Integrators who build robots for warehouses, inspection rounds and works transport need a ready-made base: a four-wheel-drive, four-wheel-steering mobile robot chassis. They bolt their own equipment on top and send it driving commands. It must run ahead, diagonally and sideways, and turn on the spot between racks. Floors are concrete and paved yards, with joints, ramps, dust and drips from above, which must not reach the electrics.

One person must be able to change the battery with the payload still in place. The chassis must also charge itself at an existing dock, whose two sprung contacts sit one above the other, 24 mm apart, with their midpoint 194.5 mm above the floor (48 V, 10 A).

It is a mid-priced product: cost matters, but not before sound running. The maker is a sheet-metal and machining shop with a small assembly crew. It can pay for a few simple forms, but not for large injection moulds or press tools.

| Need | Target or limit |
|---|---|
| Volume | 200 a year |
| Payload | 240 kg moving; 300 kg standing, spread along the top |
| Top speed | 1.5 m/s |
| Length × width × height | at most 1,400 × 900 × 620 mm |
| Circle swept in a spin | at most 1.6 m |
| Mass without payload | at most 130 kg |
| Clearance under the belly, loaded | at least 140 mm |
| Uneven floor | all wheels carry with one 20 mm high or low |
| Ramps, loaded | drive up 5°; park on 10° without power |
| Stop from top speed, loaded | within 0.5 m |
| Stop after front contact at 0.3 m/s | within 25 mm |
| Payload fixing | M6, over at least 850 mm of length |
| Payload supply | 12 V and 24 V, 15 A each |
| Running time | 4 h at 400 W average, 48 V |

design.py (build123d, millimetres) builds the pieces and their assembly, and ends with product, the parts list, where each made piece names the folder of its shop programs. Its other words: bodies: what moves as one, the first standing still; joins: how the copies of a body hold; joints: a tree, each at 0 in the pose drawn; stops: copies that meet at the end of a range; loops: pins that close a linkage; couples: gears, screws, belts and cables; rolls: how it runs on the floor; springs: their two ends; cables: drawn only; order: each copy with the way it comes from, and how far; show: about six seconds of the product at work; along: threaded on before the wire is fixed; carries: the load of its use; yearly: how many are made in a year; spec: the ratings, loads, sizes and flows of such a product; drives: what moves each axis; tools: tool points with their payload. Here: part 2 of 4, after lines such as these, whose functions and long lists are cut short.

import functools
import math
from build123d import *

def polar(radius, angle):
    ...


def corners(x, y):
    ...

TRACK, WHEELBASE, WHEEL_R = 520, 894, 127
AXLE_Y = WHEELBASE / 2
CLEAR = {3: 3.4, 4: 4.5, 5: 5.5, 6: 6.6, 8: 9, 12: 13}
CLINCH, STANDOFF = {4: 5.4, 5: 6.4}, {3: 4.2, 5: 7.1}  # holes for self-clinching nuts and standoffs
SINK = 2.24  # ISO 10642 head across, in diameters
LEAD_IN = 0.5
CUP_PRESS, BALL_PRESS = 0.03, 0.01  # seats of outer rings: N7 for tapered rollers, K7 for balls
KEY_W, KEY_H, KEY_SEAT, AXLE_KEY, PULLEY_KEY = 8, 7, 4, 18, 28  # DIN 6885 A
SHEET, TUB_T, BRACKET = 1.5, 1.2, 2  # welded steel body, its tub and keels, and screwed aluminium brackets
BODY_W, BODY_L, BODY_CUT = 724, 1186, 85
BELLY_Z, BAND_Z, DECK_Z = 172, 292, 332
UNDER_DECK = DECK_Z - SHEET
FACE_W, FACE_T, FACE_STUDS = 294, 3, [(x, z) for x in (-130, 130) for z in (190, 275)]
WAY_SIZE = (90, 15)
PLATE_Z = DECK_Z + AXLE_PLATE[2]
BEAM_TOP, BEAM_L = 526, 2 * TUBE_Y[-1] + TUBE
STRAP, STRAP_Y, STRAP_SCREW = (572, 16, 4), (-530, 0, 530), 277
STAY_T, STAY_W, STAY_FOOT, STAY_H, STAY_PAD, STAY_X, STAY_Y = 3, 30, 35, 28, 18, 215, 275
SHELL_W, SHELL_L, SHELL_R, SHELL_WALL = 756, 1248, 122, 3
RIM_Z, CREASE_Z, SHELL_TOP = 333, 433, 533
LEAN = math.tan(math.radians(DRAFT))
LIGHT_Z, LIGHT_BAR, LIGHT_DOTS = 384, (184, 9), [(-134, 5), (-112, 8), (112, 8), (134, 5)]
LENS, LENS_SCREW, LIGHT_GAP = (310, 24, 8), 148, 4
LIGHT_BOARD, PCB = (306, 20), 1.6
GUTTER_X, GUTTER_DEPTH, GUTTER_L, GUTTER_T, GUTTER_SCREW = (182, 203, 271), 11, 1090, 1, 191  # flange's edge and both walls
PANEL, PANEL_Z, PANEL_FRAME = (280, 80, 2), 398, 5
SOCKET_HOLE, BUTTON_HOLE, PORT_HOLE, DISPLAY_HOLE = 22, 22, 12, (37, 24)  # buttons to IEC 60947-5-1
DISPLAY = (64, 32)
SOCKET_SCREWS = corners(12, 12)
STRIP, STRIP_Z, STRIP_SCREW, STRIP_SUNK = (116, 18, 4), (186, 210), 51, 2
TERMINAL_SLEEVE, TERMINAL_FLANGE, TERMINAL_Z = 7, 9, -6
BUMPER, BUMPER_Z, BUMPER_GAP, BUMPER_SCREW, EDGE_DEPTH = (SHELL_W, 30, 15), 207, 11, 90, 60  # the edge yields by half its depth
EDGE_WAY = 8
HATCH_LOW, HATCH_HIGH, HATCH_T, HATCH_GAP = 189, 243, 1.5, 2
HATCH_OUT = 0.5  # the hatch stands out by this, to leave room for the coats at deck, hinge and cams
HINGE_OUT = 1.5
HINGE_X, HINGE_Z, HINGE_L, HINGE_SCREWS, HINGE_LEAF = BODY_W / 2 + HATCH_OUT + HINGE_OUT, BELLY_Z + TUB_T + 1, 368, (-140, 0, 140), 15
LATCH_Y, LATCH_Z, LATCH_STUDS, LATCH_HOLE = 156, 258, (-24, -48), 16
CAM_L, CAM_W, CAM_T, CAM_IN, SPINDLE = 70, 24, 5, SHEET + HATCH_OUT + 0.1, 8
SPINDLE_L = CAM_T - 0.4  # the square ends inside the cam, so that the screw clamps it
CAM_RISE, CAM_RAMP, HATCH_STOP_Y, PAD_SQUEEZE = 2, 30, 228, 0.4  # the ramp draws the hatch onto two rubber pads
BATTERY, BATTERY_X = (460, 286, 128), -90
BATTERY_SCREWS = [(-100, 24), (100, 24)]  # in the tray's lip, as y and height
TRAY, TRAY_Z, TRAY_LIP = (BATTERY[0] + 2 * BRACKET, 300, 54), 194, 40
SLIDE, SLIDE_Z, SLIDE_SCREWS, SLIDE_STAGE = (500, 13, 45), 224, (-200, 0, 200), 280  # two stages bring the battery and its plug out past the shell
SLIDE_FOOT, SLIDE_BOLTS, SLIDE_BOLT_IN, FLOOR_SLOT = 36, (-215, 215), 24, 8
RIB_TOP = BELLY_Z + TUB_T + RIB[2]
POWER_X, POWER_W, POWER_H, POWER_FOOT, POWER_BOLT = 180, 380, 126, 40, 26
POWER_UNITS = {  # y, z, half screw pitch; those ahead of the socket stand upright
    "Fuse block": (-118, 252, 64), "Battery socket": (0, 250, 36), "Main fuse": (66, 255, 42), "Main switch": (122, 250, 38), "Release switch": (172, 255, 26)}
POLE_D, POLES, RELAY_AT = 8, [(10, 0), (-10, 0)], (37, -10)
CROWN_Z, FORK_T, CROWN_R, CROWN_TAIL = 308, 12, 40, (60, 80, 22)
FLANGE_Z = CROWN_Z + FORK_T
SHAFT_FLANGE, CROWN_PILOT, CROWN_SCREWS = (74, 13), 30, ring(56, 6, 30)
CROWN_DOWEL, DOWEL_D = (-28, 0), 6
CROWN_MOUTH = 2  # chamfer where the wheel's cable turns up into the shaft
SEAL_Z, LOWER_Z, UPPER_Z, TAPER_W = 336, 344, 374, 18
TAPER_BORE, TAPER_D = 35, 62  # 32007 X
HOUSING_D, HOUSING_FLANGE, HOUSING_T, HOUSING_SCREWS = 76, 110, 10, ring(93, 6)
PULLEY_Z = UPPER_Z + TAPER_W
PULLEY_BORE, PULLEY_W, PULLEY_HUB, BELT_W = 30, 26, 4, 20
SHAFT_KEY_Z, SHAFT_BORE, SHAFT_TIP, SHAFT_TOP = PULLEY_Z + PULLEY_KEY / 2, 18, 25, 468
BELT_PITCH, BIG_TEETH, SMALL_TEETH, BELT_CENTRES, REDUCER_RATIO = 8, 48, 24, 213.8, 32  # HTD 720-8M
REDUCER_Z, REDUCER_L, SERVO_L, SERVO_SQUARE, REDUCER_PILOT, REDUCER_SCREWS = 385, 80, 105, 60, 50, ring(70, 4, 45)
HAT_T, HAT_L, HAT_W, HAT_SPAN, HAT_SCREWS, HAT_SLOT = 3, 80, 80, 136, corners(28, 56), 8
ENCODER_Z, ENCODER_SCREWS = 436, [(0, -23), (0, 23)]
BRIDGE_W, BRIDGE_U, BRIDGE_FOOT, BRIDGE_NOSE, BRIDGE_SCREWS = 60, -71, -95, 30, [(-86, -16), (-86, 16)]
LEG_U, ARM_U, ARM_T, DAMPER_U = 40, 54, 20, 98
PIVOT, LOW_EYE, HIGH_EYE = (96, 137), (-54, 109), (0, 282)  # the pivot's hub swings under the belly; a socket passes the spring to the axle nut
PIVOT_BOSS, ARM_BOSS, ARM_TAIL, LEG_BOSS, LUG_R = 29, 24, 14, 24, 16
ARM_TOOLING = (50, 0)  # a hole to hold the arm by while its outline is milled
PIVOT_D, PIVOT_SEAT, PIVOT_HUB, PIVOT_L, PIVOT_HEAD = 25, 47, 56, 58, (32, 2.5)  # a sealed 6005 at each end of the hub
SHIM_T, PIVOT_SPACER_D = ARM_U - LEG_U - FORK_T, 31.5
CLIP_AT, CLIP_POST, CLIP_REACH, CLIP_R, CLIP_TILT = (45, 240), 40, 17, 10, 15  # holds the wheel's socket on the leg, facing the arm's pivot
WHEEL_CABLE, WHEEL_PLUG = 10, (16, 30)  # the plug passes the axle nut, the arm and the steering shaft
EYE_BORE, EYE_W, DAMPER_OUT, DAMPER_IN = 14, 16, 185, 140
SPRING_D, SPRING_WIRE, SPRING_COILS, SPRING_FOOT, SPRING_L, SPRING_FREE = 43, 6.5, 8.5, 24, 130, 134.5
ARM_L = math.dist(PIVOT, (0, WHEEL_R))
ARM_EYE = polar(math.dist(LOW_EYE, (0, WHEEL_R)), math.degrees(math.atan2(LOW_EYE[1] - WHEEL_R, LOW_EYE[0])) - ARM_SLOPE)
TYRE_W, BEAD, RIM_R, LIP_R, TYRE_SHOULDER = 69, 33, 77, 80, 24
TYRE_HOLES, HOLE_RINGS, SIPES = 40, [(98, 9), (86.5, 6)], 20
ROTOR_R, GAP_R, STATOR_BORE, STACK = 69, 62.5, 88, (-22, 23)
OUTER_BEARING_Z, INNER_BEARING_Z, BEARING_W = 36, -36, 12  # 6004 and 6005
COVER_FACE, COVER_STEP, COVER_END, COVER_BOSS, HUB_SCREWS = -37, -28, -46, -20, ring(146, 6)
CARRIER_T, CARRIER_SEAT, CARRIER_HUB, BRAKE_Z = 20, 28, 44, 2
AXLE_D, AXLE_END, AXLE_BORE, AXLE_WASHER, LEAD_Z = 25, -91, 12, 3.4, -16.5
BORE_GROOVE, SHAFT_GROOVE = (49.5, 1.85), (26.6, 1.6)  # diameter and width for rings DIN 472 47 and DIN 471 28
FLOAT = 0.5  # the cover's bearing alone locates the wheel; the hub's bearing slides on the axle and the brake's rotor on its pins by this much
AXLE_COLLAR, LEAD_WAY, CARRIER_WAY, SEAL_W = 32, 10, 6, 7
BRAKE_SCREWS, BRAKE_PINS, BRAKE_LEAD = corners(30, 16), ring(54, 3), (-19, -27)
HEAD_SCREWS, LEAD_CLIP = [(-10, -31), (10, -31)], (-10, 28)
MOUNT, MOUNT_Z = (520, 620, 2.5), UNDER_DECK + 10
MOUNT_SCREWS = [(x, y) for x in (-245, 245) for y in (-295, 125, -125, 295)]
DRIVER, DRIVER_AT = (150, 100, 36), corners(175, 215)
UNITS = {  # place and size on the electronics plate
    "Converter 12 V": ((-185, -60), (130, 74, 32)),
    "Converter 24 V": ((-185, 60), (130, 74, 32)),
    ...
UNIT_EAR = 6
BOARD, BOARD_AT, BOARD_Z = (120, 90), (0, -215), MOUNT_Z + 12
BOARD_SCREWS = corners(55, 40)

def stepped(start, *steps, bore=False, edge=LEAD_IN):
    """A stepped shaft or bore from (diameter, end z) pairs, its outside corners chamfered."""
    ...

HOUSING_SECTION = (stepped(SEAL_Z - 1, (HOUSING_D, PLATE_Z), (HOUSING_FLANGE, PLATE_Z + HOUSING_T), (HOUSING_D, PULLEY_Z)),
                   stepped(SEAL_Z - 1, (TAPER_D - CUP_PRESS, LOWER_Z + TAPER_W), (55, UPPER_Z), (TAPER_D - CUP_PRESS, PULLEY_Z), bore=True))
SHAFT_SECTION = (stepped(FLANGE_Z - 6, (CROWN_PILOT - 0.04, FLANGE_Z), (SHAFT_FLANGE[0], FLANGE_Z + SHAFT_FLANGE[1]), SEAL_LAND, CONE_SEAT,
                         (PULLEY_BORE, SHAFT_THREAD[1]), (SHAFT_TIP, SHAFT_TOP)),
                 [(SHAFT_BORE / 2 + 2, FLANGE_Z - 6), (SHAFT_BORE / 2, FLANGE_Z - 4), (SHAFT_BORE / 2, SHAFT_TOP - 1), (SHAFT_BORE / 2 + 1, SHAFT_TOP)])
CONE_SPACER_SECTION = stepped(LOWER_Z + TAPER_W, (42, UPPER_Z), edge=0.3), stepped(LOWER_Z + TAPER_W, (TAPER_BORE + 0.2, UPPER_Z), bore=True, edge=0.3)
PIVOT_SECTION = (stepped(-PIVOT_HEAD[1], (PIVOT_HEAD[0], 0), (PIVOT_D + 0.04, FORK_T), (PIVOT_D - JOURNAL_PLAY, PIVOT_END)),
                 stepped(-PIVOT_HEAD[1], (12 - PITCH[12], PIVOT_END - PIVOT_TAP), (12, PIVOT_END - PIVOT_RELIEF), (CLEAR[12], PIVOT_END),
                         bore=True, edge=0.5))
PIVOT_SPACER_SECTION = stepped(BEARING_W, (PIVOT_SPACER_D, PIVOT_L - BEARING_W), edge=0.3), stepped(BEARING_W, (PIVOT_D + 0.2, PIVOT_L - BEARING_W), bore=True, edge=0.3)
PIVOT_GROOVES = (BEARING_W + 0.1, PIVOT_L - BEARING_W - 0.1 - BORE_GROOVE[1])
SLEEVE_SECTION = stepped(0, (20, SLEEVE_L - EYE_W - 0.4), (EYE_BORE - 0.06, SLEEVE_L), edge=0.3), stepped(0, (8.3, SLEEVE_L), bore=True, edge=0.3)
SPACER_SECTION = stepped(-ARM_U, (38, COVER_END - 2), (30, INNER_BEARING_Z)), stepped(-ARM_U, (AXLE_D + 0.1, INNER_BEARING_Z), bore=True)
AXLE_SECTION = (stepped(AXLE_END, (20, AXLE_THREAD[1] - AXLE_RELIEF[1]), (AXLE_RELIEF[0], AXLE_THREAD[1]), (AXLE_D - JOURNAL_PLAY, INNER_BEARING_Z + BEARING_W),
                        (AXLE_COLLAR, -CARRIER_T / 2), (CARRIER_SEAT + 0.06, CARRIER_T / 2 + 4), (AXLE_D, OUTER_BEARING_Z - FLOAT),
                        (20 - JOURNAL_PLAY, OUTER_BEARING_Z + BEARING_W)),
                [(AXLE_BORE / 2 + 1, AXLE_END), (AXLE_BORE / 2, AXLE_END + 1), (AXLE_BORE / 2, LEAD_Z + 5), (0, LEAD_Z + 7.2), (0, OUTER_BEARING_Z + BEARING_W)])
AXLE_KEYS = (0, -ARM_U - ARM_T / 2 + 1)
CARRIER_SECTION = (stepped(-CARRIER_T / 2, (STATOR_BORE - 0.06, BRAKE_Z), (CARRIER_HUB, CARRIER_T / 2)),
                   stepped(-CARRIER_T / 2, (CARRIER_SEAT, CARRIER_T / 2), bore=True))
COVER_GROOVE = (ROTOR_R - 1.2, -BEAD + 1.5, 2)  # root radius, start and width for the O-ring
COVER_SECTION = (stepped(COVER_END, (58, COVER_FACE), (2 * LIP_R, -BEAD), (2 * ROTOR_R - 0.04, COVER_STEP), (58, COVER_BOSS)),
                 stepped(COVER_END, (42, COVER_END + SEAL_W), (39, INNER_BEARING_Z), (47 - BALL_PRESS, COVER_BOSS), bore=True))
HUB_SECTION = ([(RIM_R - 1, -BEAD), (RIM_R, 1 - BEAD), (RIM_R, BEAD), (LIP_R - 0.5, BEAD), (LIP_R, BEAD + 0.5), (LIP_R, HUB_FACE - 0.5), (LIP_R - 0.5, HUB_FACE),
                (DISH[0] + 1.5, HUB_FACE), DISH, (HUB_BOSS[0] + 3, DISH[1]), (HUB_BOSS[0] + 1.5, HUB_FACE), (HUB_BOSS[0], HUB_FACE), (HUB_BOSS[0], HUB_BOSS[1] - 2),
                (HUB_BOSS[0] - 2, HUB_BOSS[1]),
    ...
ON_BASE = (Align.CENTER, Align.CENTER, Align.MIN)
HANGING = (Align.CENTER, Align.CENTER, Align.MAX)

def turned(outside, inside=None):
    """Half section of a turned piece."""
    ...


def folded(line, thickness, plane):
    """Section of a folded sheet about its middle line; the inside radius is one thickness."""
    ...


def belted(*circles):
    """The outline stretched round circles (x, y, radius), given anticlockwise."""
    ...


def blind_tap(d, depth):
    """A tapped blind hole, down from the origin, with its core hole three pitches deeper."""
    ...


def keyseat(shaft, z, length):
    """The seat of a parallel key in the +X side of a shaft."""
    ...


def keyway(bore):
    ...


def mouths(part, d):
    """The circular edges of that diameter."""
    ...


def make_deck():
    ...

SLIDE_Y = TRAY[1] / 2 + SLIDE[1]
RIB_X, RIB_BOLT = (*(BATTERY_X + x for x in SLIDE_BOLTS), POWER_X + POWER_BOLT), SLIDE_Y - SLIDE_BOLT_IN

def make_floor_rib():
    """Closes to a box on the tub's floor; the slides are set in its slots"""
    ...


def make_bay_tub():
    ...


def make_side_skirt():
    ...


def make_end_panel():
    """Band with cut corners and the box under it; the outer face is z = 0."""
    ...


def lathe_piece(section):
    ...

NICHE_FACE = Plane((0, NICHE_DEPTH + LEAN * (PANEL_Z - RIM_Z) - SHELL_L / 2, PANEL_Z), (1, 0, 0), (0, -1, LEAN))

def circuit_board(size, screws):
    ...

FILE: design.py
def make_slide_bracket():
    with BuildPart() as bracket:
        extrude(folded([(-SLIDE_FOOT, BRACKET / 2), (BRACKET / 2, BRACKET / 2), (BRACKET / 2, SLIDE_Z + SLIDE[2] / 2 - RIB_TOP)], BRACKET, Plane.YZ), SLIDE[0] / 2,
                both=True)
        with Locations([(x, -SLIDE_BOLT_IN) for x in SLIDE_BOLTS]):
            Hole(CLINCH[5] / 2)
        with Locations(Plane.XZ):
            with Locations([(x, SLIDE_Z - RIB_TOP) for x in SLIDE_SCREWS]):
                Hole(CLEAR[4] / 2)
    return bracket.part


POWER_SCREWS = [(y, z + s * half) if y > 0 else (y + s * half, z) for y, z, half in POWER_UNITS.values() for s in (-1, 1)]


def make_power_bracket():
    with BuildPart() as bracket:
        extrude(folded([(POWER_FOOT, BRACKET / 2), (BRACKET / 2, BRACKET / 2), (BRACKET / 2, POWER_H)], BRACKET, Plane.XZ), POWER_W / 2, both=True)
        with Locations((POWER_BOLT, -RIB_BOLT), (POWER_BOLT, RIB_BOLT)):
            Hole(CLINCH[5] / 2)
        with BuildSketch(Plane.YZ):
            with Locations([(y, z - RIB_TOP) for y, z in POWER_SCREWS]):
                Circle(CLINCH[4] / 2)
            with Locations((0, POWER_UNITS["Battery socket"][1] - RIB_TOP)):
                RectangleRounded(54, 30, 2)
        extrude(amount=BRACKET, mode=Mode.SUBTRACT)
    return bracket.part


UNIT_SCREWS = [(x + s * (size[0] / 2 - UNIT_EAR), y) for (x, y), size in [*((at, DRIVER) for at in DRIVER_AT), *UNITS.values()] for s in (-1, 1)]
BOARD_POSTS = [(BOARD_AT[0] + x, BOARD_AT[1] + y) for x, y in BOARD_SCREWS]


def make_electronics_plate():
    with BuildPart() as plate:
        with BuildSketch():
            RectangleRounded(*MOUNT[:2], 8)
            for d, points in ((CLEAR[5], MOUNT_SCREWS), (CLINCH[4], UNIT_SCREWS), (STANDOFF[3], BOARD_POSTS)):
                with Locations(points):
                    Circle(d / 2, mode=Mode.SUBTRACT)
        extrude(amount=MOUNT[2])
    return plate.part


def make_control_board():
    return circuit_board(BOARD, BOARD_SCREWS)


# ---------------------------------------------------------------- steering head and suspension


def make_steering_housing():
    with BuildPart() as housing:
        revolve(turned(*HOUSING_SECTION), Axis.Z)
        with Locations([(x, y, PLATE_Z + HOUSING_T) for x, y in HOUSING_SCREWS]):
            Hole(CLEAR[8] / 2)
    return housing.part


def make_steering_shaft():
    with BuildPart() as shaft:
        revolve(turned(*SHAFT_SECTION), Axis.Z)
        with Locations([(x, y, FLANGE_Z) for x, y in CROWN_SCREWS]):
            Hole(8 / 2)
        with Locations((*CROWN_DOWEL, FLANGE_Z)):
            Hole(DOWEL_D / 2)
        add(keyseat(PULLEY_BORE, SHAFT_KEY_Z, PULLEY_KEY), mode=Mode.SUBTRACT)
    return shaft.part


def make_cone_spacer():
    return lathe_piece(CONE_SPACER_SECTION)


def make_motor_bracket():
    y, top = (HAT_W + HAT_T) / 2, REDUCER_Z - PLATE_Z + HAT_T / 2
    with BuildPart() as bracket:
        extrude(folded([(-HAT_SPAN / 2, HAT_T / 2), (-y, HAT_T / 2), (-y, top), (y, top), (y, HAT_T / 2), (HAT_SPAN / 2, HAT_T / 2)], HAT_T, Plane.YZ), HAT_L / 2,
                both=True)
        with BuildSketch():
            Circle((REDUCER_PILOT + 0.4) / 2)
            with Locations(REDUCER_SCREWS):
                Circle(CLEAR[5] / 2)
            with Locations(HAT_SCREWS):  # the jack screw moves it in these slots
                SlotCenterToCenter(HAT_SLOT, CLEAR[6])
        extrude(amount=top + HAT_T, mode=Mode.SUBTRACT)
    return bracket.part


def make_encoder_bracket():
    top = ENCODER_Z - PLATE_Z - BRACKET / 2
    with BuildPart() as bracket:
        extrude(folded([(BRIDGE_FOOT, BRACKET / 2), (BRIDGE_U, BRACKET / 2), (BRIDGE_U, top), (BRIDGE_NOSE, top)], BRACKET, Plane.XZ), BRIDGE_W / 2, both=True)
        for d, points in ((32, [(0, 0)]), (CLEAR[3], ENCODER_SCREWS), (CLEAR[5], BRIDGE_SCREWS)):
            with Locations(points):
                Hole(d / 2)
    return bracket.part


def make_crown():
    """Top plate of the fork; its underside, z = FORK_T here, takes the screws' heads."""
    full, end, tip = CROWN_TAIL
    with BuildPart() as crown:
        with BuildSketch():
            Circle(CROWN_R)
            Polygon((0, -CROWN_R), (full, -CROWN_R), (end, -tip), (end, tip), (full, CROWN_R), (0, CROWN_R), align=None)
        extrude(amount=FORK_T)
        with Locations((0, 0, FORK_T)):
            CounterSinkHole(CROWN_PILOT / 2, CROWN_PILOT / 2 + CROWN_MOUTH, counter_sink_angle=90)
        with Locations(CROWN_DOWEL):
            Hole((DOWEL_D + 0.1) / 2)
        with Locations([(x, y, FORK_T) for x, y in CROWN_SCREWS]):
            CounterSinkHole(CLEAR[8] / 2, SINK * 8 / 2, counter_sink_angle=90)
    return crown.part


def make_fork_leg():
    wide = CROWN_R - 2
    with BuildPart() as leg:
        with BuildSketch():
            add(belted((wide, CROWN_Z, 0), (-wide, CROWN_Z, 0), (20 - wide, CROWN_Z - 30, 20), (*PIVOT, LEG_BOSS)))
        extrude(amount=FORK_T / 2, both=True)
        for at, d in ((PIVOT, PIVOT_D), (CLIP_AT, 5)):
            with Locations(at):
                Hole(d / 2)
        chamfer(mouths(leg.part, PIVOT_D), LEAD_IN)
    return leg.part


def make_damper_lug():
    with BuildPart() as lug:
        with BuildSketch():
            add(belted((CROWN_TAIL[2], CROWN_Z, 0), (-CROWN_TAIL[2], CROWN_Z, 0), (*HIGH_EYE, LUG_R)))
        extrude(amount=FORK_T / 2, both=True)
        with Locations(HIGH_EYE):
            Hole(8 / 2)
    return lug.part


def arm_outline():
    return belted((ARM_L, 0, PIVOT_BOSS), (0, 0, ARM_BOSS), (*ARM_EYE, ARM_TAIL))


ARM_SEATS = [((0, 0), AXLE_D + 0.04, ARM_T), ((ARM_L, 0), PIVOT_SEAT - BALL_PRESS, PIVOT_L)]  # place, diameter, length


def make_swing_arm():
    """For the rear left and the front right wheel; its outboard face is z = 0."""
    with BuildPart() as arm:
        extrude(arm_outline(), ARM_T, dir=(0, 0, 1))
        with Locations((ARM_L, 0)):
            Cylinder(PIVOT_HUB / 2, PIVOT_L, align=ON_BASE)
        for place, d, _ in ARM_SEATS:
            with Locations(place):
                Hole(d / 2)
            chamfer(mouths(arm.part, d), LEAD_IN)
        for place, d in ((ARM_EYE, 8), (ARM_TOOLING, CLEAR[6])):
            with Locations(place):
                Hole(d / 2)
        with Locations([(ARM_L, 0, z) for z in PIVOT_GROOVES]):
            Cylinder(BORE_GROOVE[0] / 2, BORE_GROOVE[1], align=ON_BASE, mode=Mode.SUBTRACT)
        extrude(keyway(AXLE_D), ARM_T, mode=Mode.SUBTRACT)
    return arm.part


def make_mirrored_swing_arm():
    with BuildPart() as arm:
        add(make_swing_arm())
        mirror(about=Plane.XZ, mode=Mode.REPLACE)
    return arm.part


def make_pivot_pin():
    return lathe_piece(PIVOT_SECTION)


def make_pivot_shim():
    """Bears on the inner ring alone."""
    return tube(PIVOT_SPACER_D, PIVOT_D + 0.3, 0, SHIM_T)


def make_pivot_spacer():
    return lathe_piece(PIVOT_SPACER_SECTION)


def make_damper_sleeve():
    return lathe_piece(SLEEVE_SECTION)


def tube(outer, inner, low, high):
    with BuildPart() as piece:
        with BuildSketch(Plane.XY.offset(low)):
            Circle(outer / 2)
            Circle(inner / 2, mode=Mode.SUBTRACT)
        extrude(amount=high - low)
    return piece.part


def make_coil_spring():
    return tube(SPRING_D, SPRING_D - 2 * SPRING_WIRE, 0, SPRING_L)


# ---------------------------------------------------------------- wheel

HUB_TAP_DEPTH, PIN_DEPTH, HEAD_TAP_DEPTH = 10, 6, 7


def make_hub():
    with BuildPart() as hub:
        revolve(turned(*HUB_SECTION), Axis.Z)
        with Locations(Plane((0, 0, -BEAD), x_dir=(1, 0, 0), z_dir=(0, 0, -1))):
            with Locations(HUB_SCREWS):
                add(blind_tap(4, HUB_TAP_DEPTH), mode=Mode.SUBTRACT)
        with Locations([(x, y, OUTER_BEARING_Z) for x, y in BRAKE_PINS]):  # drive pins of the brake's rotor
            Cylinder(5 / 2, PIN_DEPTH + 1, align=ON_BASE, mode=Mode.SUBTRACT)
    return hub.part


def make_hub_cover():
    root, start, wide = COVER_GROOVE
    with BuildPart() as cover:
        revolve(turned(*COVER_SECTION), Axis.Z)
        add(tube(2 * LIP_R, 2 * root, start, start + wide), mode=Mode.SUBTRACT)
        with Locations((0, 0, INNER_BEARING_Z + BEARING_W)):
            Cylinder(BORE_GROOVE[0] / 2, BORE_GROOVE[1], align=ON_BASE, mode=Mode.SUBTRACT)
        with Locations(Plane((0, 0, COVER_FACE), x_dir=(1, 0, 0), z_dir=(0, 0, -1))):
            with Locations(HUB_SCREWS):
                CounterSinkHole(CLEAR[4] / 2, SINK * 4 / 2, counter_sink_angle=90)
    return cover.part


def make_axle():
    with BuildPart() as axle:
        revolve(turned(*AXLE_SECTION), Axis.Z)
        add(tube(AXLE_COLLAR, SHAFT_GROOVE[0], CARRIER_T / 2, CARRIER_T / 2 + SHAFT_GROOVE[1]), mode=Mode.SUBTRACT)
        for shaft, z in zip((CARRIER_SEAT, AXLE_D), AXLE_KEYS):
            add(keyseat(shaft, z, AXLE_KEY), mode=Mode.SUBTRACT)
        with Locations(Plane.XZ):  # the leads leave here
            with Locations((0, LEAD_Z)):
                Hole(LEAD_WAY / 2)
    return axle.part


def make_axle_spacer():
    return lathe_piece(SPACER_SECTION)


def make_stator_carrier():
    with BuildPart() as carrier:
        revolve(turned(*CARRIER_SECTION), Axis.Z)
        extrude(keyway(CARRIER_SEAT), CARRIER_T, both=True, mode=Mode.SUBTRACT)
        for d, points in ((CLEAR[5], BRAKE_SCREWS), (CARRIER_WAY, [BRAKE_LEAD])):
            with Locations(points):
                Hole(d / 2)
        with Locations([Location((x, y, -CARRIER_T / 2), (180, 0, 0)) for x, y in (*HEAD_SCREWS, LEAD_CLIP)]):
            add(blind_tap(3, HEAD_TAP_DEPTH), mode=Mode.SUBTRACT)
    return carrier.part


def make_tyre():
    half = TYRE_W / 2
    with BuildPart() as tyre:
        with BuildSketch(Plane.XZ) as section:
            side = [(RIM_R, BEAD), (LIP_R + 0.5, BEAD), (LIP_R + 2, half), (WHEEL_R, half)]
            Polygon(*[(r, -z) for r, z in side], *reversed(side), align=None)
            fillet(section.vertices().group_by(Axis.X)[-1], TYRE_SHOULDER)
        revolve(axis=Axis.Z)
        with BuildSketch():
            for k, (radius, d) in enumerate(HOLE_RINGS):
                with PolarLocations(radius, TYRE_HOLES, k * 180 / TYRE_HOLES):
                    Circle(d / 2)
        extrude(amount=TYRE_W, both=True, mode=Mode.SUBTRACT)
        r, z = polar(TYRE_SHOULDER + 3.5, 45)
        with PolarLocations(WHEEL_R - TYRE_SHOULDER + r, SIPES):
            with Locations([Location((0, 0, s * (half - TYRE_SHOULDER + z)), (0, s * 45, 0)) for s in (-1, 1)]):
                Box(24, 2.5, 10, mode=Mode.SUBTRACT)
    return tyre.part


# ---------------------------------------------------------------- standard parts

CAP_HEAD = {3: 5.5, 4: 7, 5: 8.5, 6: 10, 8: 13, 12: 18}
NUT_FLATS = {3: 5.5, 4: 7, 5: 8, 8: 13, 20: 30}


def screw(head, d, length, socket, deep):
    """A screw from the half section of its head, with a hexagon socket."""
    with BuildPart() as part:
        revolve(turned([(0.4 * d, -length), (d / 2, 0.1 * d - length), *head]), Axis.Z)
        with BuildSketch(Plane.XY.offset(head[-1][1])):
            RegularPolygon(socket / 2, 6, major_radius=False)
        extrude(amount=-deep, mode=Mode.SUBTRACT)
    return part.part


def cap_screw(d, length):
    r = CAP_HEAD[d] / 2
    return screw([(d / 2, 0), (r, 0), (r, 0.9 * d), (0.9 * r, d)], d, length, 0.8 * d, 0.55 * d)


def sunk_screw(d, length):
    return screw([(d / 2, (1 - SINK) * d / 2), (SINK * d / 2, 0)], d, length, 0.6 * d, 0.44 * d)


def button_screw(d, length):
    r = (1.75 if d == 6 else 1.9) * d / 2
    return screw([(d / 2, 0), (r, 0), (r, 0.08 * d), (0.8 * r, 0.33 * d), (0.45 * r, 0.55 * d)], d, length, 0.6 * d, 0.35 * d)


def set_screw(d, length):
    return screw([(d / 2, 0)], d, length, d / 2, d / 2)


def thumb_screw(d, length):
    return lathe_piece([stepped(-length, (d, 0), (2 * d, 1.5 * d), (4 * d, 2.3 * d))])


def nut(d, high, collar=0):
    with BuildPart() as part:
        with BuildSketch():
            RegularPolygon(NUT_FLATS[d] / 2, 6, major_radius=False)
        extrude(amount=high)
        if collar:
            Cylinder(0.46 * NUT_FLATS[d], high + collar, align=ON_BASE)
        Hole(d / 2)
    return part.part


def pin(d, length):
    return lathe_piece([stepped(0, (d, length), edge=0.1 * d)])


def clinch_nut(d, body):
    shank = CLINCH[d]
    return lathe_piece(([(shank / 2, -0.9), (shank / 2, 0), (body / 2, 0), (body / 2, 2)], [(d / 2, -0.9), (d / 2, 2)]))


def parallel_key(length):
    with BuildPart() as key:
        with BuildSketch(Plane.YZ):
            SlotOverall(length, KEY_W, rotation=90)
        extrude(amount=KEY_H)
    return key.part


def o_ring(bore, cord):
    with BuildPart() as part:
        Torus((bore + cord) / 2, cord / 2)
    return part.part


def bearing_rings(bore, split, outer):
    inner_ring = lathe_piece((stepped(0, (split, BEARING_W), edge=0.1), stepped(0, (bore, BEARING_W), bore=True, edge=0.3)))
    return inner_ring, lathe_piece((stepped(0, (outer, BEARING_W), edge=0.3), [(split / 2 + 0.3, 0), (split / 2 + 0.3, BEARING_W)]))


def taper_bearing():
    """Cone with its rollers, and cup; the cone's back face is z = 0."""
    cone = lathe_piece(([(23, 0), (23, 1.5), (28.5, 1.5), (28.5, 4), (25.5, TAPER_W - 0.5), (21, TAPER_W - 0.5), (21, TAPER_W)],
                        stepped(0, (TAPER_BORE, TAPER_W), bore=True, edge=1)))
    return cone, lathe_piece((stepped(4, (TAPER_D, TAPER_W), edge=1), [(28.52, 4), (25.52, TAPER_W - 0.5), (26, TAPER_W)]))


def lip_seal(bore, outer):
    r, big = bore / 2, outer / 2
    return lathe_piece(([(big - 0.5, 0), (big, 0.5), (big, 6.5), (big - 0.5, 7)],
                        [(r + 1, 0), (r + 1, 2), (r, 5), (r + 1, 6), (r + 2.2, 6), (r + 2.2, 2), (big - 1.8, 2), (big - 1.8, 7)]))


def locknut():
    with BuildPart() as part:
        add(tube(45, PULLEY_BORE, 0, 7))
        with PolarLocations(22.5, 4):
            Box(4, 5, 7, align=ON_BASE, mode=Mode.SUBTRACT)
    return part.part


def grommet():
    with BuildPart() as part:
        for z, high, more in ((-1.5, 1.5, 6), (0, SHEET, 0), (SHEET, 1.5, 6)):
            with BuildSketch(Plane.XY.offset(z)):
                SlotOverall(WAY_SIZE[0] + more, WAY_SIZE[1] + more)
                SlotOverall(WAY_SIZE[0] - 4, WAY_SIZE[1] - 4, mode=Mode.SUBTRACT)
            extrude(amount=high)
    return part.part


def round_grommet():
    return lathe_piece((stepped(-1.5, (EDGE_WAY + 4, 0), (EDGE_WAY, FACE_T), (EDGE_WAY + 4, FACE_T + 1.5), edge=0.3), [(2.25, -1.5), (2.25, FACE_T + 1.5)]))


def cable_bush():
    return lathe_piece((stepped(-12, (SHAFT_BORE + 0.5, 0), (SHAFT_TIP - 1, 2)), stepped(-12, (WHEEL_CABLE + 2, 2), bore=True, edge=1)))


def cable_seal():
    return lathe_piece((stepped(-1.5, (AXLE_BORE + 4, 0), (AXLE_BORE + 0.4, 10), edge=0.3), [(WHEEL_CABLE / 2, -1.5), (WHEEL_CABLE / 2, 10)]))


def cable_clip():
    with BuildPart() as clip:
        with Locations((-5, 0)):
            Box(CLIP_REACH + 5, 12, 2, align=(Align.MIN, Align.CENTER, Align.MIN))
        with Locations((CLIP_REACH, 0, CLIP_R)):
            Cylinder(CLIP_R - 0.5, 12, rotation=(90, 0, 0))
            Cylinder(WHEEL_PLUG[0] / 2, 12, rotation=(90, 0, 0), mode=Mode.SUBTRACT)
        Hole(CLEAR[5] / 2)
    return clip.part


def clip_post():
    with BuildPart() as post:
        with BuildSketch():
            RegularPolygon(NUT_FLATS[5] / 2, 6, major_radius=False)
        extrude(amount=CLIP_POST)
        Cylinder(5 / 2, 10, align=HANGING)
        with Locations((0, 0, CLIP_POST)):
            Cylinder(5 / 2, 10, align=HANGING, mode=Mode.SUBTRACT)
    return post.part


PLUG_THREAD = (13, 8)


def wheel_connector():
    """Plug and socket, which meet at z = 0."""
    (d, long), (nose, deep) = WHEEL_PLUG, PLUG_THREAD
    return (lathe_piece([stepped(-long, (d - 3, 8 - long), (d, 0), (nose, deep))]),
            lathe_piece((stepped(0, (d, long - 6), (d - 3, long)), [(nose / 2, 0), (nose / 2, deep + 1), (0, deep + 1), (0, long)])))


def lead_clip():
    with BuildPart() as clip:
        with Locations((8, 0)):
            Box(24, 8, 4, align=HANGING)
        with Locations((11, 0)):
            Box(12.5, 8, 3, align=HANGING, mode=Mode.SUBTRACT)
        Hole(CLEAR[3] / 2)
    return clip.part


def retaining_ring(outer, inner, thick, lugs):
    """An open ring with its two eyes at that radius."""
    with BuildPart() as part:
        with BuildSketch():
            Circle(outer / 2)
            Circle(inner / 2, mode=Mode.SUBTRACT)
            with PolarLocations(lugs, 2, 166, 56):
                Circle(2.4)
                Circle(1, mode=Mode.SUBTRACT)
            Rectangle(outer, 3, align=(Align.MAX, Align.CENTER), mode=Mode.SUBTRACT)
        extrude(amount=thick)
    return part.part


TERMINAL_L = 18


def ring_terminal():
    with BuildPart() as part:
        with BuildSketch():
            add(belted((0, 0, 4), (-10, 0, 2.5)))
        extrude(amount=-1)
        with Locations((5 - TERMINAL_L, 0, -2.8)):
            Cylinder(2.5, 10, rotation=(0, 90, 0))
        Hole(4.3 / 2)
    return part.part


# ---------------------------------------------------------------- bought drive units


def stator():
    low, high = STACK
    with BuildPart() as part:
        revolve(turned([(GAP_R, low), (GAP_R, high)], [(STATOR_BORE / 2 - 2, low), (STATOR_BORE / 2 - 2, -CARRIER_T / 2), (STATOR_BORE / 2, -CARRIER_T / 2),
                                                       (STATOR_BORE / 2, high)]), Axis.Z)
        with Locations((0, 0, (low + high) / 2)):
            with PolarLocations(54, 27):  # coils
                Box(12, 9.5, high - low + 10)
            with PolarLocations(GAP_R, 27, 180 / 27):  # slot mouths
                Box(4, 2.5, high - low, mode=Mode.SUBTRACT)
    return part.part


def magnet_ring():
    low, high = STACK
    with BuildPart() as part:
        revolve(turned(stepped(low, (2 * ROTOR_R - 0.06, high)), [(GAP_R + 0.6, low), (GAP_R + 0.6, high)]), Axis.Z)
        with Locations((0, 0, low)):
            with PolarLocations(GAP_R + 1, 30):  # gaps between the magnets
                Box(5, 1.5, high - low, align=ON_BASE, mode=Mode.SUBTRACT)
    return part.part


BRAKE_DISCS, DISC_T = (21.5, 25, 28.5), 2.2


def brake_parts():
    """Springs in the field press three lined discs between armature, plates and counter-plate: 500 N on six faces at R36."""
    top = OUTER_BEARING_Z - FLOAT
    with BuildPart() as field:
        revolve(turned([(43, BRAKE_Z), (43, top - 0.5)], [(23, BRAKE_Z), (23, 17), (32.5, 17), (32.5, top - 0.5)]), Axis.Z)
        with Locations([(0, 0, z - 0.05) for z in BRAKE_DISCS]):
            Cylinder(40.5, DISC_T + 0.1, align=ON_BASE, mode=Mode.SUBTRACT)
        with Locations([(x, y, BRAKE_Z) for x, y in BRAKE_SCREWS]):
            Cylinder(5 / 2, 11, align=ON_BASE, mode=Mode.SUBTRACT)
    with BuildPart() as disc:
        add(tube(64, 42, 19, top))
        for z in BRAKE_DISCS:
            add(tube(80, 60, z, z + DISC_T))
        with Locations([(x, y, top) for x, y in BRAKE_PINS]):  # wide mouths find the pins as the hub is turned
            CounterSinkHole(5.2 / 2, 8.5 / 2, 8, 60)
    return field.part, disc.part


def read_head():
    with BuildPart() as part:
        with Locations((0, HEAD_SCREWS[0][1], -CARRIER_T / 2)):
            Box(28, 10, 4, align=HANGING)
            Box(12, 10, -CARRIER_T / 2 - COVER_BOSS - 1, align=HANGING)
        with Locations(HEAD_SCREWS):
            Hole(CLEAR[3] / 2)
    return part.part


def pitch_radius(teeth):
    return teeth * BELT_PITCH / (2 * math.pi)


def tip_radius(teeth):
    return pitch_radius(teeth) - 0.7


def pulley_teeth(teeth):
    with BuildSketch() as outline:
        Circle(tip_radius(teeth))
        with PolarLocations(tip_radius(teeth) - 0.8, teeth):
            Circle(2.6, mode=Mode.SUBTRACT)
    return outline.sketch


def shaft_pulley():
    with BuildPart() as part:
        extrude(pulley_teeth(BIG_TEETH), PULLEY_W)
        for low, high in ((0, 9), (PULLEY_W - 9, PULLEY_W)):
            add(tube(102, 50, low, high), mode=Mode.SUBTRACT)
        Cylinder(21, PULLEY_HUB, align=HANGING)
        Hole((PULLEY_BORE + 0.04) / 2)
        extrude(keyway(PULLEY_BORE), 2 * PULLEY_W, both=True, mode=Mode.SUBTRACT)
    return part.part


PINION_SEAT, PINION_W, OUTPUT_D, MOTOR_SHAFT = 10, 28, 16, 14


def reducer_pulley():
    with BuildPart() as part:
        extrude(pulley_teeth(SMALL_TEETH), PINION_W)
        with Locations((0, 0, 0), (0, 0, PINION_W - 2)):
            Cylinder(33, 2, align=ON_BASE)
        Hole((OUTPUT_D + 0.04) / 2)
        Box(OUTPUT_D / 2 + 2.3, 5, PINION_W, align=(Align.MIN, Align.CENTER, Align.MIN), mode=Mode.SUBTRACT)
    return part.part


def toothed_belt():
    with BuildPart() as part:
        with BuildSketch():
            for more, mode in ((2.6, Mode.ADD), (0, Mode.SUBTRACT)):
                add(belted((0, 0, tip_radius(BIG_TEETH) + more), (BELT_CENTRES, 0, tip_radius(SMALL_TEETH) + more)), mode=mode)
        extrude(amount=BELT_W / 2, both=True)
    return part.part


def reducer_parts():
    """Case, planet carrier with its keyed shaft, and sun shaft; the mounting face is z = 0."""
    with BuildPart() as case:
        Cylinder(SERVO_SQUARE / 2 - 1, REDUCER_L, align=HANGING)
        with Locations((0, 0, 0), (0, 0, 14 - REDUCER_L)):
            Box(SERVO_SQUARE, SERVO_SQUARE, 14, align=HANGING)
        Cylinder(REDUCER_PILOT / 2, HAT_T, align=ON_BASE)
        revolve(turned(stepped(-REDUCER_L, (REDUCER_PILOT + 0.1, 4 - REDUCER_L), (24.1, -54), (30.1, -46), (46.1, -8), (22.1, HAT_T), edge=0.01)), Axis.Z,
                mode=Mode.SUBTRACT)
        with Locations([(x, y, z) for x, y in REDUCER_SCREWS for z in (0, 12 - REDUCER_L)]):
            Cylinder(5 / 2, 12, align=HANGING, mode=Mode.SUBTRACT)
    with BuildPart() as output:
        revolve(turned(stepped(-45.95, (46, -8.05), (22, PINION_SEAT), (OUTPUT_D, PINION_SEAT + PINION_W - 1), edge=0.1)), Axis.Z)
        with Locations((OUTPUT_D / 2 - 0.5, 0, PINION_SEAT + PINION_W / 2)):
            Box(5, 5, 20)
        with Locations((0, 0, PINION_SEAT + PINION_W - 1)):
            Cylinder(6 / 2, 16, align=HANGING, mode=Mode.SUBTRACT)
    with BuildPart() as sun:
        revolve(turned(stepped(5 - REDUCER_L, (24, -53.95), (30, -46.05), edge=0.1)), Axis.Z)
        with Locations((0, 0, -52)):  # keyed socket for the motor's shaft
            Cylinder((MOTOR_SHAFT + 0.04) / 2, 30, align=HANGING, mode=Mode.SUBTRACT)
            Box(9.3, 5, 30, align=(Align.MAX, Align.CENTER, Align.MAX), mode=Mode.SUBTRACT)
    return case.part, output.part, sun.part


SERVO_PLUG = (50, -60)


def servo_parts():
    """Case and rotor; the flange's face is z = 0."""
    with BuildPart() as case:
        with BuildSketch() as outline:
            Rectangle(SERVO_SQUARE, SERVO_SQUARE)
            chamfer(outline.vertices(), 17.5)
        extrude(amount=-SERVO_L)
        Box(SERVO_SQUARE, SERVO_SQUARE, 6, align=HANGING)
        Cylinder(REDUCER_PILOT / 2, 3, align=ON_BASE)
        with Locations((SERVO_PLUG[0] - 12, 0, SERVO_PLUG[1])):
            Box(36, 20, 24, align=HANGING)
        revolve(turned(stepped(-84, (10.1, -72), (30.6, -12), (MOTOR_SHAFT + 0.1, 3), edge=0.01)), Axis.Z, mode=Mode.SUBTRACT)
        with Locations(REDUCER_SCREWS):
            Hole(CLEAR[5] / 2)
    with BuildPart() as rotor:
        revolve(turned(stepped(-83.95, (10, -71.95), (30, -12.05), (MOTOR_SHAFT, 26), edge=0.1)), Axis.Z)
        with Locations((6.5, 0, 15)):
            Box(5, 5, 18)
    return case.part, rotor.part


ENCODER_R, COLLAR_Z, COLLAR_R = 29, 27, 20.5


def encoder_parts():
    with BuildPart() as case:
        add(tube(2 * ENCODER_R, 36, 0, 22))
        with Locations(ENCODER_SCREWS):
            Cylinder(3 / 2, 8, align=ON_BASE, mode=Mode.SUBTRACT)
    with BuildPart() as rotor:
        revolve(turned(stepped(1, (35.9, 22.05), (2 * COLLAR_R, 31), edge=0.1), stepped(1, (SHAFT_TIP + 0.04, 31), bore=True)), Axis.Z)
        with Locations(Plane.YZ.offset(COLLAR_R)):
            with Locations((0, COLLAR_Z)):
                Hole(4 / 2, 10)
    return case.part, rotor.part


COLLAR_T = 6


def damper_parts():
    """Body and rod, each with its eye at the origin and the damper along +Z."""
    eyes = []
    for outside, inside in (([(7, 7), (7, 12), (14, 12), (14, 100)], [(0, 7), (0, 24), (11, 24), (11, 92), (5.02, 92), (5.02, 100)]),
                            ([(7, 7), (7, 12), (10, SPRING_FOOT - 5), (22, SPRING_FOOT - 5), (22, SPRING_FOOT), (14.7, SPRING_FOOT), (14.7, SPRING_FOOT + 4),
                              (11, SPRING_FOOT + 4), (11, DAMPER_IN - 100),
                              (5, DAMPER_IN - 100), (5, DAMPER_OUT - 92), (10.98, DAMPER_OUT - 92), (10.98, DAMPER_OUT - 82)], None)):
        with BuildPart() as part:
            revolve(turned(outside, inside), Axis.Z)
            Cylinder(11, EYE_W, rotation=(0, 90, 0))
            Cylinder(EYE_BORE / 2, EYE_W, rotation=(0, 90, 0), mode=Mode.SUBTRACT)
        eyes.append(part.part)
    return eyes


# ---------------------------------------------------------------- bought fittings


def latch_parts():
    """Body and handle; the spindle's axis is Z and the hatch's outer face z = 0."""
    with BuildPart() as body:
        with BuildSketch():
            with Locations((0, -30.5)):
                SlotOverall(91, 30, rotation=90)
        extrude(amount=3)
        chamfer(body.edges().group_by(Axis.Z)[-1], 1.5)
        Cylinder(LATCH_HOLE / 2, SHEET - 0.1, align=HANGING)
        with Locations((0, -62)):  # lock barrel
            Cylinder(8, 6, align=ON_BASE)
            with Locations((0, 0, 6)):
                Cylinder(4, 4, align=HANGING, mode=Mode.SUBTRACT)
        with Locations([(0, y) for y in LATCH_STUDS]):
            Cylinder(4 / 2, 8, align=HANGING)
        Hole(12.1 / 2)
    with BuildPart() as handle:
        with BuildSketch(Plane.XY.offset(3.05)):
            with Locations((0, -21)):
                SlotOverall(62, 20, rotation=90)
        extrude(amount=5)
        chamfer(handle.edges().group_by(Axis.Z)[-1], 1.5)
        with Locations((0, 0, -CAM_IN)):
            Cylinder(6, 6, align=ON_BASE)
            Box(SPINDLE, SPINDLE, SPINDLE_L, align=HANGING)
        with Locations((0, 0, -CAM_IN - CAM_T)):
            Cylinder(5 / 2, 9, align=ON_BASE, mode=Mode.SUBTRACT)
    return body.part, handle.part


def hinge_parts():
    """Floor leaf with its pin, and hatch leaf; the pin lies along X and +Z is outward."""
    count, leaves = 9, []
    pitch = HINGE_L / count
    for first in (0, 1):
        with BuildPart() as leaf:
            with Locations([((k + 0.5) * pitch - HINGE_L / 2, 0) for k in range(first, count, 2)]):
                Cylinder(3, pitch - 0.4, rotation=(0, 90, 0))
                with Locations((0, 2.4, -2) if first else (0, -0.25, -2)):
                    Box(pitch - 0.4, 2.8 if first else 1.5, 4)
            if first:
                with Locations((0, 3.5, -HATCH_T - HINGE_OUT)):
                    Box(HINGE_L, 15, 1.5, align=(Align.CENTER, Align.MIN, Align.MAX))
                Cylinder(1.55, HINGE_L, rotation=(0, 90, 0), mode=Mode.SUBTRACT)
            else:
                with Locations((0, -0.25, -3.3)):
                    Box(HINGE_L, 1.5, 19, align=HANGING)
                Cylinder(1.5, HINGE_L - 0.4, rotation=(0, 90, 0))
                with Locations([Location((x, -1, -HINGE_LEAF), (-90, 0, 0)) for x in HINGE_SCREWS]):  # weld nuts
                    Cylinder(4.5, 5, align=ON_BASE)
                    Cylinder(5 / 2, 5, align=ON_BASE, mode=Mode.SUBTRACT)
        leaves.append(leaf.part)
    return leaves


SLIDE_MEMBERS = [(0, SLIDE[2], 11, SLIDE[2], 11), (4.5, 38, 9, 32, 12), (7, 26, 10, 20, SLIDE[1])]  # back, then width and top of foot and of neck

def slide_parts():
    """Outer, middle and inner member; the outer one's back is z = 0, and the others run out toward -X."""
    long, stop_x, members = SLIDE[0], -100, []
    for k, (back, foot, foot_top, neck, top) in enumerate(SLIDE_MEMBERS):
        with BuildPart() as member:
            with Locations((0, 0, back)):
                Box(long, foot, foot_top - back, align=ON_BASE)
                Box(long, neck, top - back, align=ON_BASE)
                if k:  # grooves for the end stops
                    with Locations([(stop_x + SLIDE_STAGE / 2, s * (foot / 2 - 4)) for s in (-1, 1)]):
                        Box(SLIDE_STAGE + 4, 4.4, 1.5, align=ON_BASE, mode=Mode.SUBTRACT)
            for floor, wide, lip, mouth, _ in SLIDE_MEMBERS[k + 1:k + 2]:
                with Locations((0, 0, floor - 0.05)):
                    Box(long, wide + 0.1, lip - floor + 0.1, align=ON_BASE, mode=Mode.SUBTRACT)
                    Box(long, mouth + 0.2, top, align=ON_BASE, mode=Mode.SUBTRACT)
                    with Locations([(stop_x, s * (wide / 2 - 4)) for s in (-1, 1)]):
                        Box(4, 4, 1.3, align=ON_BASE)
            if k != 1:
                with Locations([(x, 0) for x in SLIDE_SCREWS]):
                    Hole(4 / 2)
        members.append(member.part)
    return members


BATTERY_TAPS = [(y, z - BRACKET) for y, z in BATTERY_SCREWS]


def battery():
    long, wide, high = BATTERY
    with BuildPart() as part:
        Box(*BATTERY, align=ON_BASE)
        fillet(part.edges(), 6)
        with Locations((-long / 2, 0, high / 2 + 10)):  # handle to draw it out by
            Box(60, 130, 14)
        with Locations((-long / 2 - 10, 0, high / 2 + 10)):
            Box(20, 106, 14, mode=Mode.SUBTRACT)
        with Locations([(s * (long / 2 - 60), 0, high) for s in (-1, 1)]):  # two sunk grips to lift it by
            Box(70, 120, 30, align=HANGING, mode=Mode.SUBTRACT)
            Box(18, 120, 8, align=HANGING)
        with Locations((long / 2, 0, POWER_UNITS["Battery socket"][1] - TRAY_Z - BRACKET)):  # blind plug
            Box(2 * (POWER_X - 4 - BATTERY_X - long / 2), 46, 22)
        with Locations(Plane.YZ.offset(-long / 2)):
            with Locations(BATTERY_TAPS):
                Cylinder(5 / 2, 10, align=ON_BASE, mode=Mode.SUBTRACT)
    return part.part


FUSE_DEPTH = 34
FUSE_ROWS = {  # the fuse block's rows of terminals, by their height
    46: ("driver 0", "driver 1", "chopper", "drive", "live", "driver 2", "driver 3"),
    30: ("button", "display", "socket", "controller", "12 V", "24 V", "charge"),
    -48: ("minus", "release"),
}


def power_unit(name, wide, body, deep):
    """A unit on the power bracket, its two screws along X."""
    half = POWER_UNITS[name][2]
    with BuildPart() as part:
        Box(2 * half + 12, wide, 4, align=ON_BASE)
        Box(body, wide, deep, align=ON_BASE)
        with Locations((-half, 0), (half, 0)):
            Hole(CLEAR[4] / 2)
        if name == "Battery socket":
            Box(52, 28, 22, align=HANGING)
            with Locations((0, 0, -4)):
                Box(49, 25, 22, align=HANGING, mode=Mode.SUBTRACT)
            with Locations(POLES):
                Hole(POLE_D / 2)
        if name == "Main switch":
            with Locations((0, 0, deep)):
                Cylinder(14, 8, align=ON_BASE)
                Box(44, 10, 24, align=ON_BASE)
        if name == "Release switch":
            with Locations((0, 0, deep)):
                Cylinder(8, 6, align=ON_BASE)
                Box(20, 6, 18, align=ON_BASE)
        if name == "Fuse block":
            with Locations([(0, y, deep) for y in FUSE_ROWS]):
                Box(88, 12, 6, align=ON_BASE)
            with Locations((-17, -10, deep)):  # the fuses' cover
                Box(70, 56, 8, align=ON_BASE)
            with Locations((*RELAY_AT, deep)):
                Box(16, 16, 11, align=HANGING, mode=Mode.SUBTRACT)
    return part.part


def plug_in_relay():
    with BuildPart() as part:
        Box(28, 28, 25, align=ON_BASE)
        Box(16.06, 16.06, 10, align=HANGING)  # its blades, gripped by the socket's contacts
    return part.part


PLUG = (16, 12, 8)
TERMINALS = {  # names and places of the plugs on each unit's top
    "Driver": {f"{row}{k}": (24 * (k - 2), y) for row, y in (("a", -32), ("b", 32)) for k in range(5)},
    "Converter 12 V": {"in": (40, 0), "out": (-40, 0)},
    "Converter 24 V": {"in": (40, 0), "out": (-40, 0)},
    "Logic converter": {"in": (20, 0), "out": (-20, 0)},
    "Safety controller": {name: (40 * (k % 3 - 1), 36 * (k // 3 - 1)) for k, name in
                          enumerate(("driver 0", "board", "driver 1", "button", "release", "contactor", "driver 2", "edge", "driver 3"))},
    "Contactor": {"in": (15, 15), "tap": (15, -2), "mirror": (15, -19), "out": (-15, 15), "coil": (-15, -18)},
    "Charge relay": {"plus": (-10, -10), "minus": (10, -10), "sense": (-10, 10), "out": (10, 10)},
    "Brake chopper": {"in": (-40, 0)},
    "Receiver": {"out": (0, 0)},
}


def boxed_unit(name, size, fins=0):
    long, wide, high = size
    with BuildPart() as part:
        Box(long, wide, 3, align=ON_BASE)
        Box(long - 4 * UNIT_EAR, wide, high, align=ON_BASE)
        if fins:
            with Locations((0, 0, high)):
                with GridLocations(0, 6, 1, fins):
                    Box(long - 4 * UNIT_EAR - 50, 3, 6, align=HANGING, mode=Mode.SUBTRACT)
        with Locations([(x, y, high) for x, y in TERMINALS[name].values()]):
            Box(*PLUG, align=ON_BASE)
        with Locations([(s * (long / 2 - UNIT_EAR), 0) for s in (-1, 1)]):
            Hole(CLEAR[4] / 2)
    return part.part


def panel_fitting(hole, deep, front):
    """A round fitting with a threaded neck, from the half section of what stands out."""
    return lathe_piece(([(hole / 2 - 1, -deep), (hole / 2 - 1, -12), (hole / 2, -12), (hole / 2, 0), *front], [(0, -deep), (0, front[-1][1])]))


def panel_nut(hole):
    with BuildPart() as part:
        with BuildSketch():
            RegularPolygon(hole / 2 + 2, 6, major_radius=False)
        extrude(amount=-3)
        Hole(hole / 2)
    return part.part


def user_socket():
    with BuildPart() as part:
        with BuildSketch():
            RectangleRounded(32, 32, 3)
        extrude(amount=2.5)
        revolve(turned([(SOCKET_HOLE / 2, -18), (SOCKET_HOLE / 2, 12)], [(0, -18), (0, 4), (9, 4), (9, 12)]), Axis.Z)
        with Locations(SOCKET_SCREWS):
            Hole(CLEAR[3] / 2)
    return part.part


def display():
    wide, high = DISPLAY_HOLE
    with BuildPart() as part:
        with BuildSketch():
            RectangleRounded(*DISPLAY, 2)
        extrude(amount=3)
        Box(wide - 0.4, high - 0.4, 18, align=HANGING)
        with Locations([(s * wide / 2, 0, -PANEL[2]) for s in (-1, 1)]):  # snap barbs
            Box(1, 8, 2, align=HANGING)
    return part.part


def safety_edge():
    with BuildPart() as part:
        with BuildSketch(Plane.YZ) as section:
            Rectangle(BUMPER[1], EDGE_DEPTH, align=(Align.CENTER, Align.MIN))
            fillet(section.vertices().group_by(Axis.Y)[-1], 5)
        extrude(amount=BUMPER[0] / 2, both=True)
    return part.part


# ---------------------------------------------------------------- places

CORNERS = dict(zip(("rear left", "rear right", "front left", "front right"), corners(1, 1)))
SIDES = {"left": -1, "right": 1}
UP, DOWN = Vector(0, 0, 1), Vector(0, 0, -1)
OVER = Rot(180, 0, 0)


def frame(origin, x, z):
    return Location(Plane(origin, x_dir=x, z_dir=z))


class Corner:
    """The frames of one wheel station."""

    def __init__(self, sx, sy):
        self.sx, self.sy = sx, sy
        self.u, self.v = Vector(-sx, 0, 0), Vector(0, -sy, 0)
        self.across = self.v.cross(UP)
        self.head = frame(self.at(0, 0, 0), self.u, UP)
        self.reducer = self.head * Pos(BELT_CENTRES, 0, REDUCER_Z)
        self.servo = self.reducer * Pos(0, 0, -REDUCER_L) * Rot(0, 0, 180)
        along_arm = self.at(0, *PIVOT) - self.at(0, 0, WHEEL_R)
        self.arm = frame(self.at(ARM_U, 0, WHEEL_R), along_arm, self.u)
        self.wheel = frame(self.at(0, 0, WHEEL_R), along_arm, -self.u)
        self.low_eye, self.high_eye = self.at(DAMPER_U, *LOW_EYE), self.at(DAMPER_U, *HIGH_EYE)
        self.stroke = (self.high_eye - self.low_eye).normalized()
        self.rod, self.damper = frame(self.low_eye, self.u, self.stroke), frame(self.high_eye, self.u, -self.stroke)

    def at(self, u, v, z):
        return Vector(self.sx * (TRACK / 2 - u), self.sy * (AXLE_Y - v), z)

    def plate(self, u):
        return frame(self.at(u, 0, 0), self.v, self.across)

    def inboard(self, u, place):
        return frame(self.at(u, *place), self.v, self.u)


STATIONS = [Corner(*signs) for signs in CORNERS.values()]
HEADS, WHEELS, REDUCERS = [c.head for c in STATIONS], [c.wheel for c in STATIONS], [c.reducer for c in STATIONS]
REAR, FRONT = (frame((0, s * BODY_L / 2, 0), (-s, 0, 0), (0, s, 0)) for s in (-1, 1))
HATCHES = [frame((s * (BODY_W / 2 + HATCH_OUT), 0, 0), (0, s, 0), (s, 0, 0)) for s in SIDES.values()]
HINGES = [frame((s * HINGE_X, 0, HINGE_Z), (0, s, 0), (s, 0, 0)) for s in SIDES.values()]
LATCHES = [(h * Pos(t * LATCH_Y, LATCH_Z), t) for h in HATCHES for t in (-1, 1)]
LIGHTS = [frame((s * (SHELL_W / 2 - SHELL_WALL - LEAN * (LIGHT_Z - RIM_Z)), 0, LIGHT_Z), (0, s, 0), (s, 0, LEAN)) for s in SIDES.values()]
LIGHT_BOARDS = [p * Pos(0, 0, -LENS[2] - LIGHT_GAP - PCB) for p in LIGHTS]
NICHE = Location(NICHE_FACE)
FACIA = NICHE * Pos(0, 0, PANEL[2])
STAY_IN = SHELL_WALL + LEAN * (DECK_Z + STAY_PAD - RIM_Z) + 2.7
STAYS = [frame((x, y, DECK_Z), (x, 0, 0), UP) for x, y in corners(SHELL_W / 2 - STAY_IN, STAY_Y)] + [frame((x, y, DECK_Z), (0, y, 0), UP) for x,
    y in corners(STAY_X, SHELL_L / 2 - STAY_IN)]
HATCH_STOPS = [frame((x, y, UNDER_DECK), (x, 0, 0), DOWN) for x, y in corners(BODY_W / 2 + HATCH_OUT - HATCH_T - 3 + PAD_SQUEEZE, HATCH_STOP_Y)]
GUTTERS = [Pos(0, 0, BEAM_TOP) * Rot(0, 0, turn) for turn in (180, 0)]
GUTTER_BOLTS = [(GUTTER_SCREW, y) for y in STRAP_Y]
SLIDES = [frame((BATTERY_X, s * SLIDE_Y, SLIDE_Z), (1, 0, 0), (0, -s, 0)) for s in (-1, 1)]
SLIDE_BRACKETS = [frame((BATTERY_X, s * SLIDE_Y, RIB_TOP), (s, 0, 0), UP) for s in (-1, 1)]
POWER_PLACES = {name: frame((POWER_X + BRACKET, y, z), UP if y > 0 else (0, 1, 0), (1, 0, 0)) for name, (y, z, _) in POWER_UNITS.items()}
BUMPER_AT, DOCK_AT = FRONT * Pos(0, BUMPER_Z, FACE_T), REAR * Pos(0, 0, FACE_T)
DOCK_TERMINALS = [DOCK_AT * Pos(STRIP_SCREW, z, TERMINAL_Z) for z in STRIP_Z]
CLIPS = [c.inboard(LEG_U + FORK_T + CLIP_POST, CLIP_AT) * Rot(0, 0, c.sx * c.sy * CLIP_TILT) for c in STATIONS]
WHEEL_PLUGS = [clip * Pos(CLIP_REACH, 0, CLIP_R) * Rot(-90 * c.sx * c.sy, 0, 0) * Pos(0, 0, -WHEEL_PLUG[1] / 2) for c, clip in zip(STATIONS, CLIPS)]
PLUG_AXES = [place.z_axis.direction for place in WHEEL_PLUGS]
PIVOTS = [c.inboard(ARM_U, PIVOT) for c in STATIONS]
DAMPER_PINS = [c.inboard(ARM_U + ARM_T, eye) for c in STATIONS for eye in (LOW_EYE, HIGH_EYE)]


def on(places, points=((0, 0),), z=0, turn=Location()):
    """Each of the points, at height z, in each of the places."""
    return [place * Pos(x, y, z) * turn for place in places for x, y in points]


def at(points, z, turn=Location()):
    return on([Location()], points, z, turn)


def copies(places, piece):
    return [place * piece for place in places]


if __name__ == "__main__":
    outer_bearing, inner_bearing, taper = bearing_rings(20, 27, 42), bearing_rings(25, 32, 47), taper_bearing()
    brake, reducer, servo, encoder, damper = brake_parts(), reducer_parts(), servo_parts(), encoder_parts(), damper_parts()
    latch, hinge, slide, connector = latch_parts(), hinge_parts(), slide_parts(), wheel_connector()
    bore_ring, pad = retaining_ring(BORE_GROOVE[0], 42.5, 1.75, 21), lathe_piece([[(4.2, -3), (5, 0)]])
    pivot_ends = [p * Pos(0, 0, z) for p in PIVOTS for z in (0, PIVOT_L - BEARING_W)]
    tapers = [h * p for h in HEADS for p in (Pos(0, 0, LOWER_Z), Pos(0, 0, PULLEY_Z) * OVER)]
    latches = [p for p, _ in LATCHES]
    assembly = Compound(children=[
        Pos(0, 0, UNDER_DECK) * make_deck(),  # Deck-1
        Pos(0, 0, BELLY_Z) * make_bay_tub(),  # Bay tub-1
        *copies(at([(x, 0) for x in RIB_X], BELLY_Z + TUB_T, Rot(0, 0, 90)), make_floor_rib()),  # Floor rib
        *copies([frame((x * (BODY_W - SHEET) / 2, 0, 0), (0, y, 0), (y, 0, 0)) for x, y in CORNERS.values()], make_side_skirt()),  # Side skirt
        *copies([REAR, FRONT], make_end_panel()),  # End panel
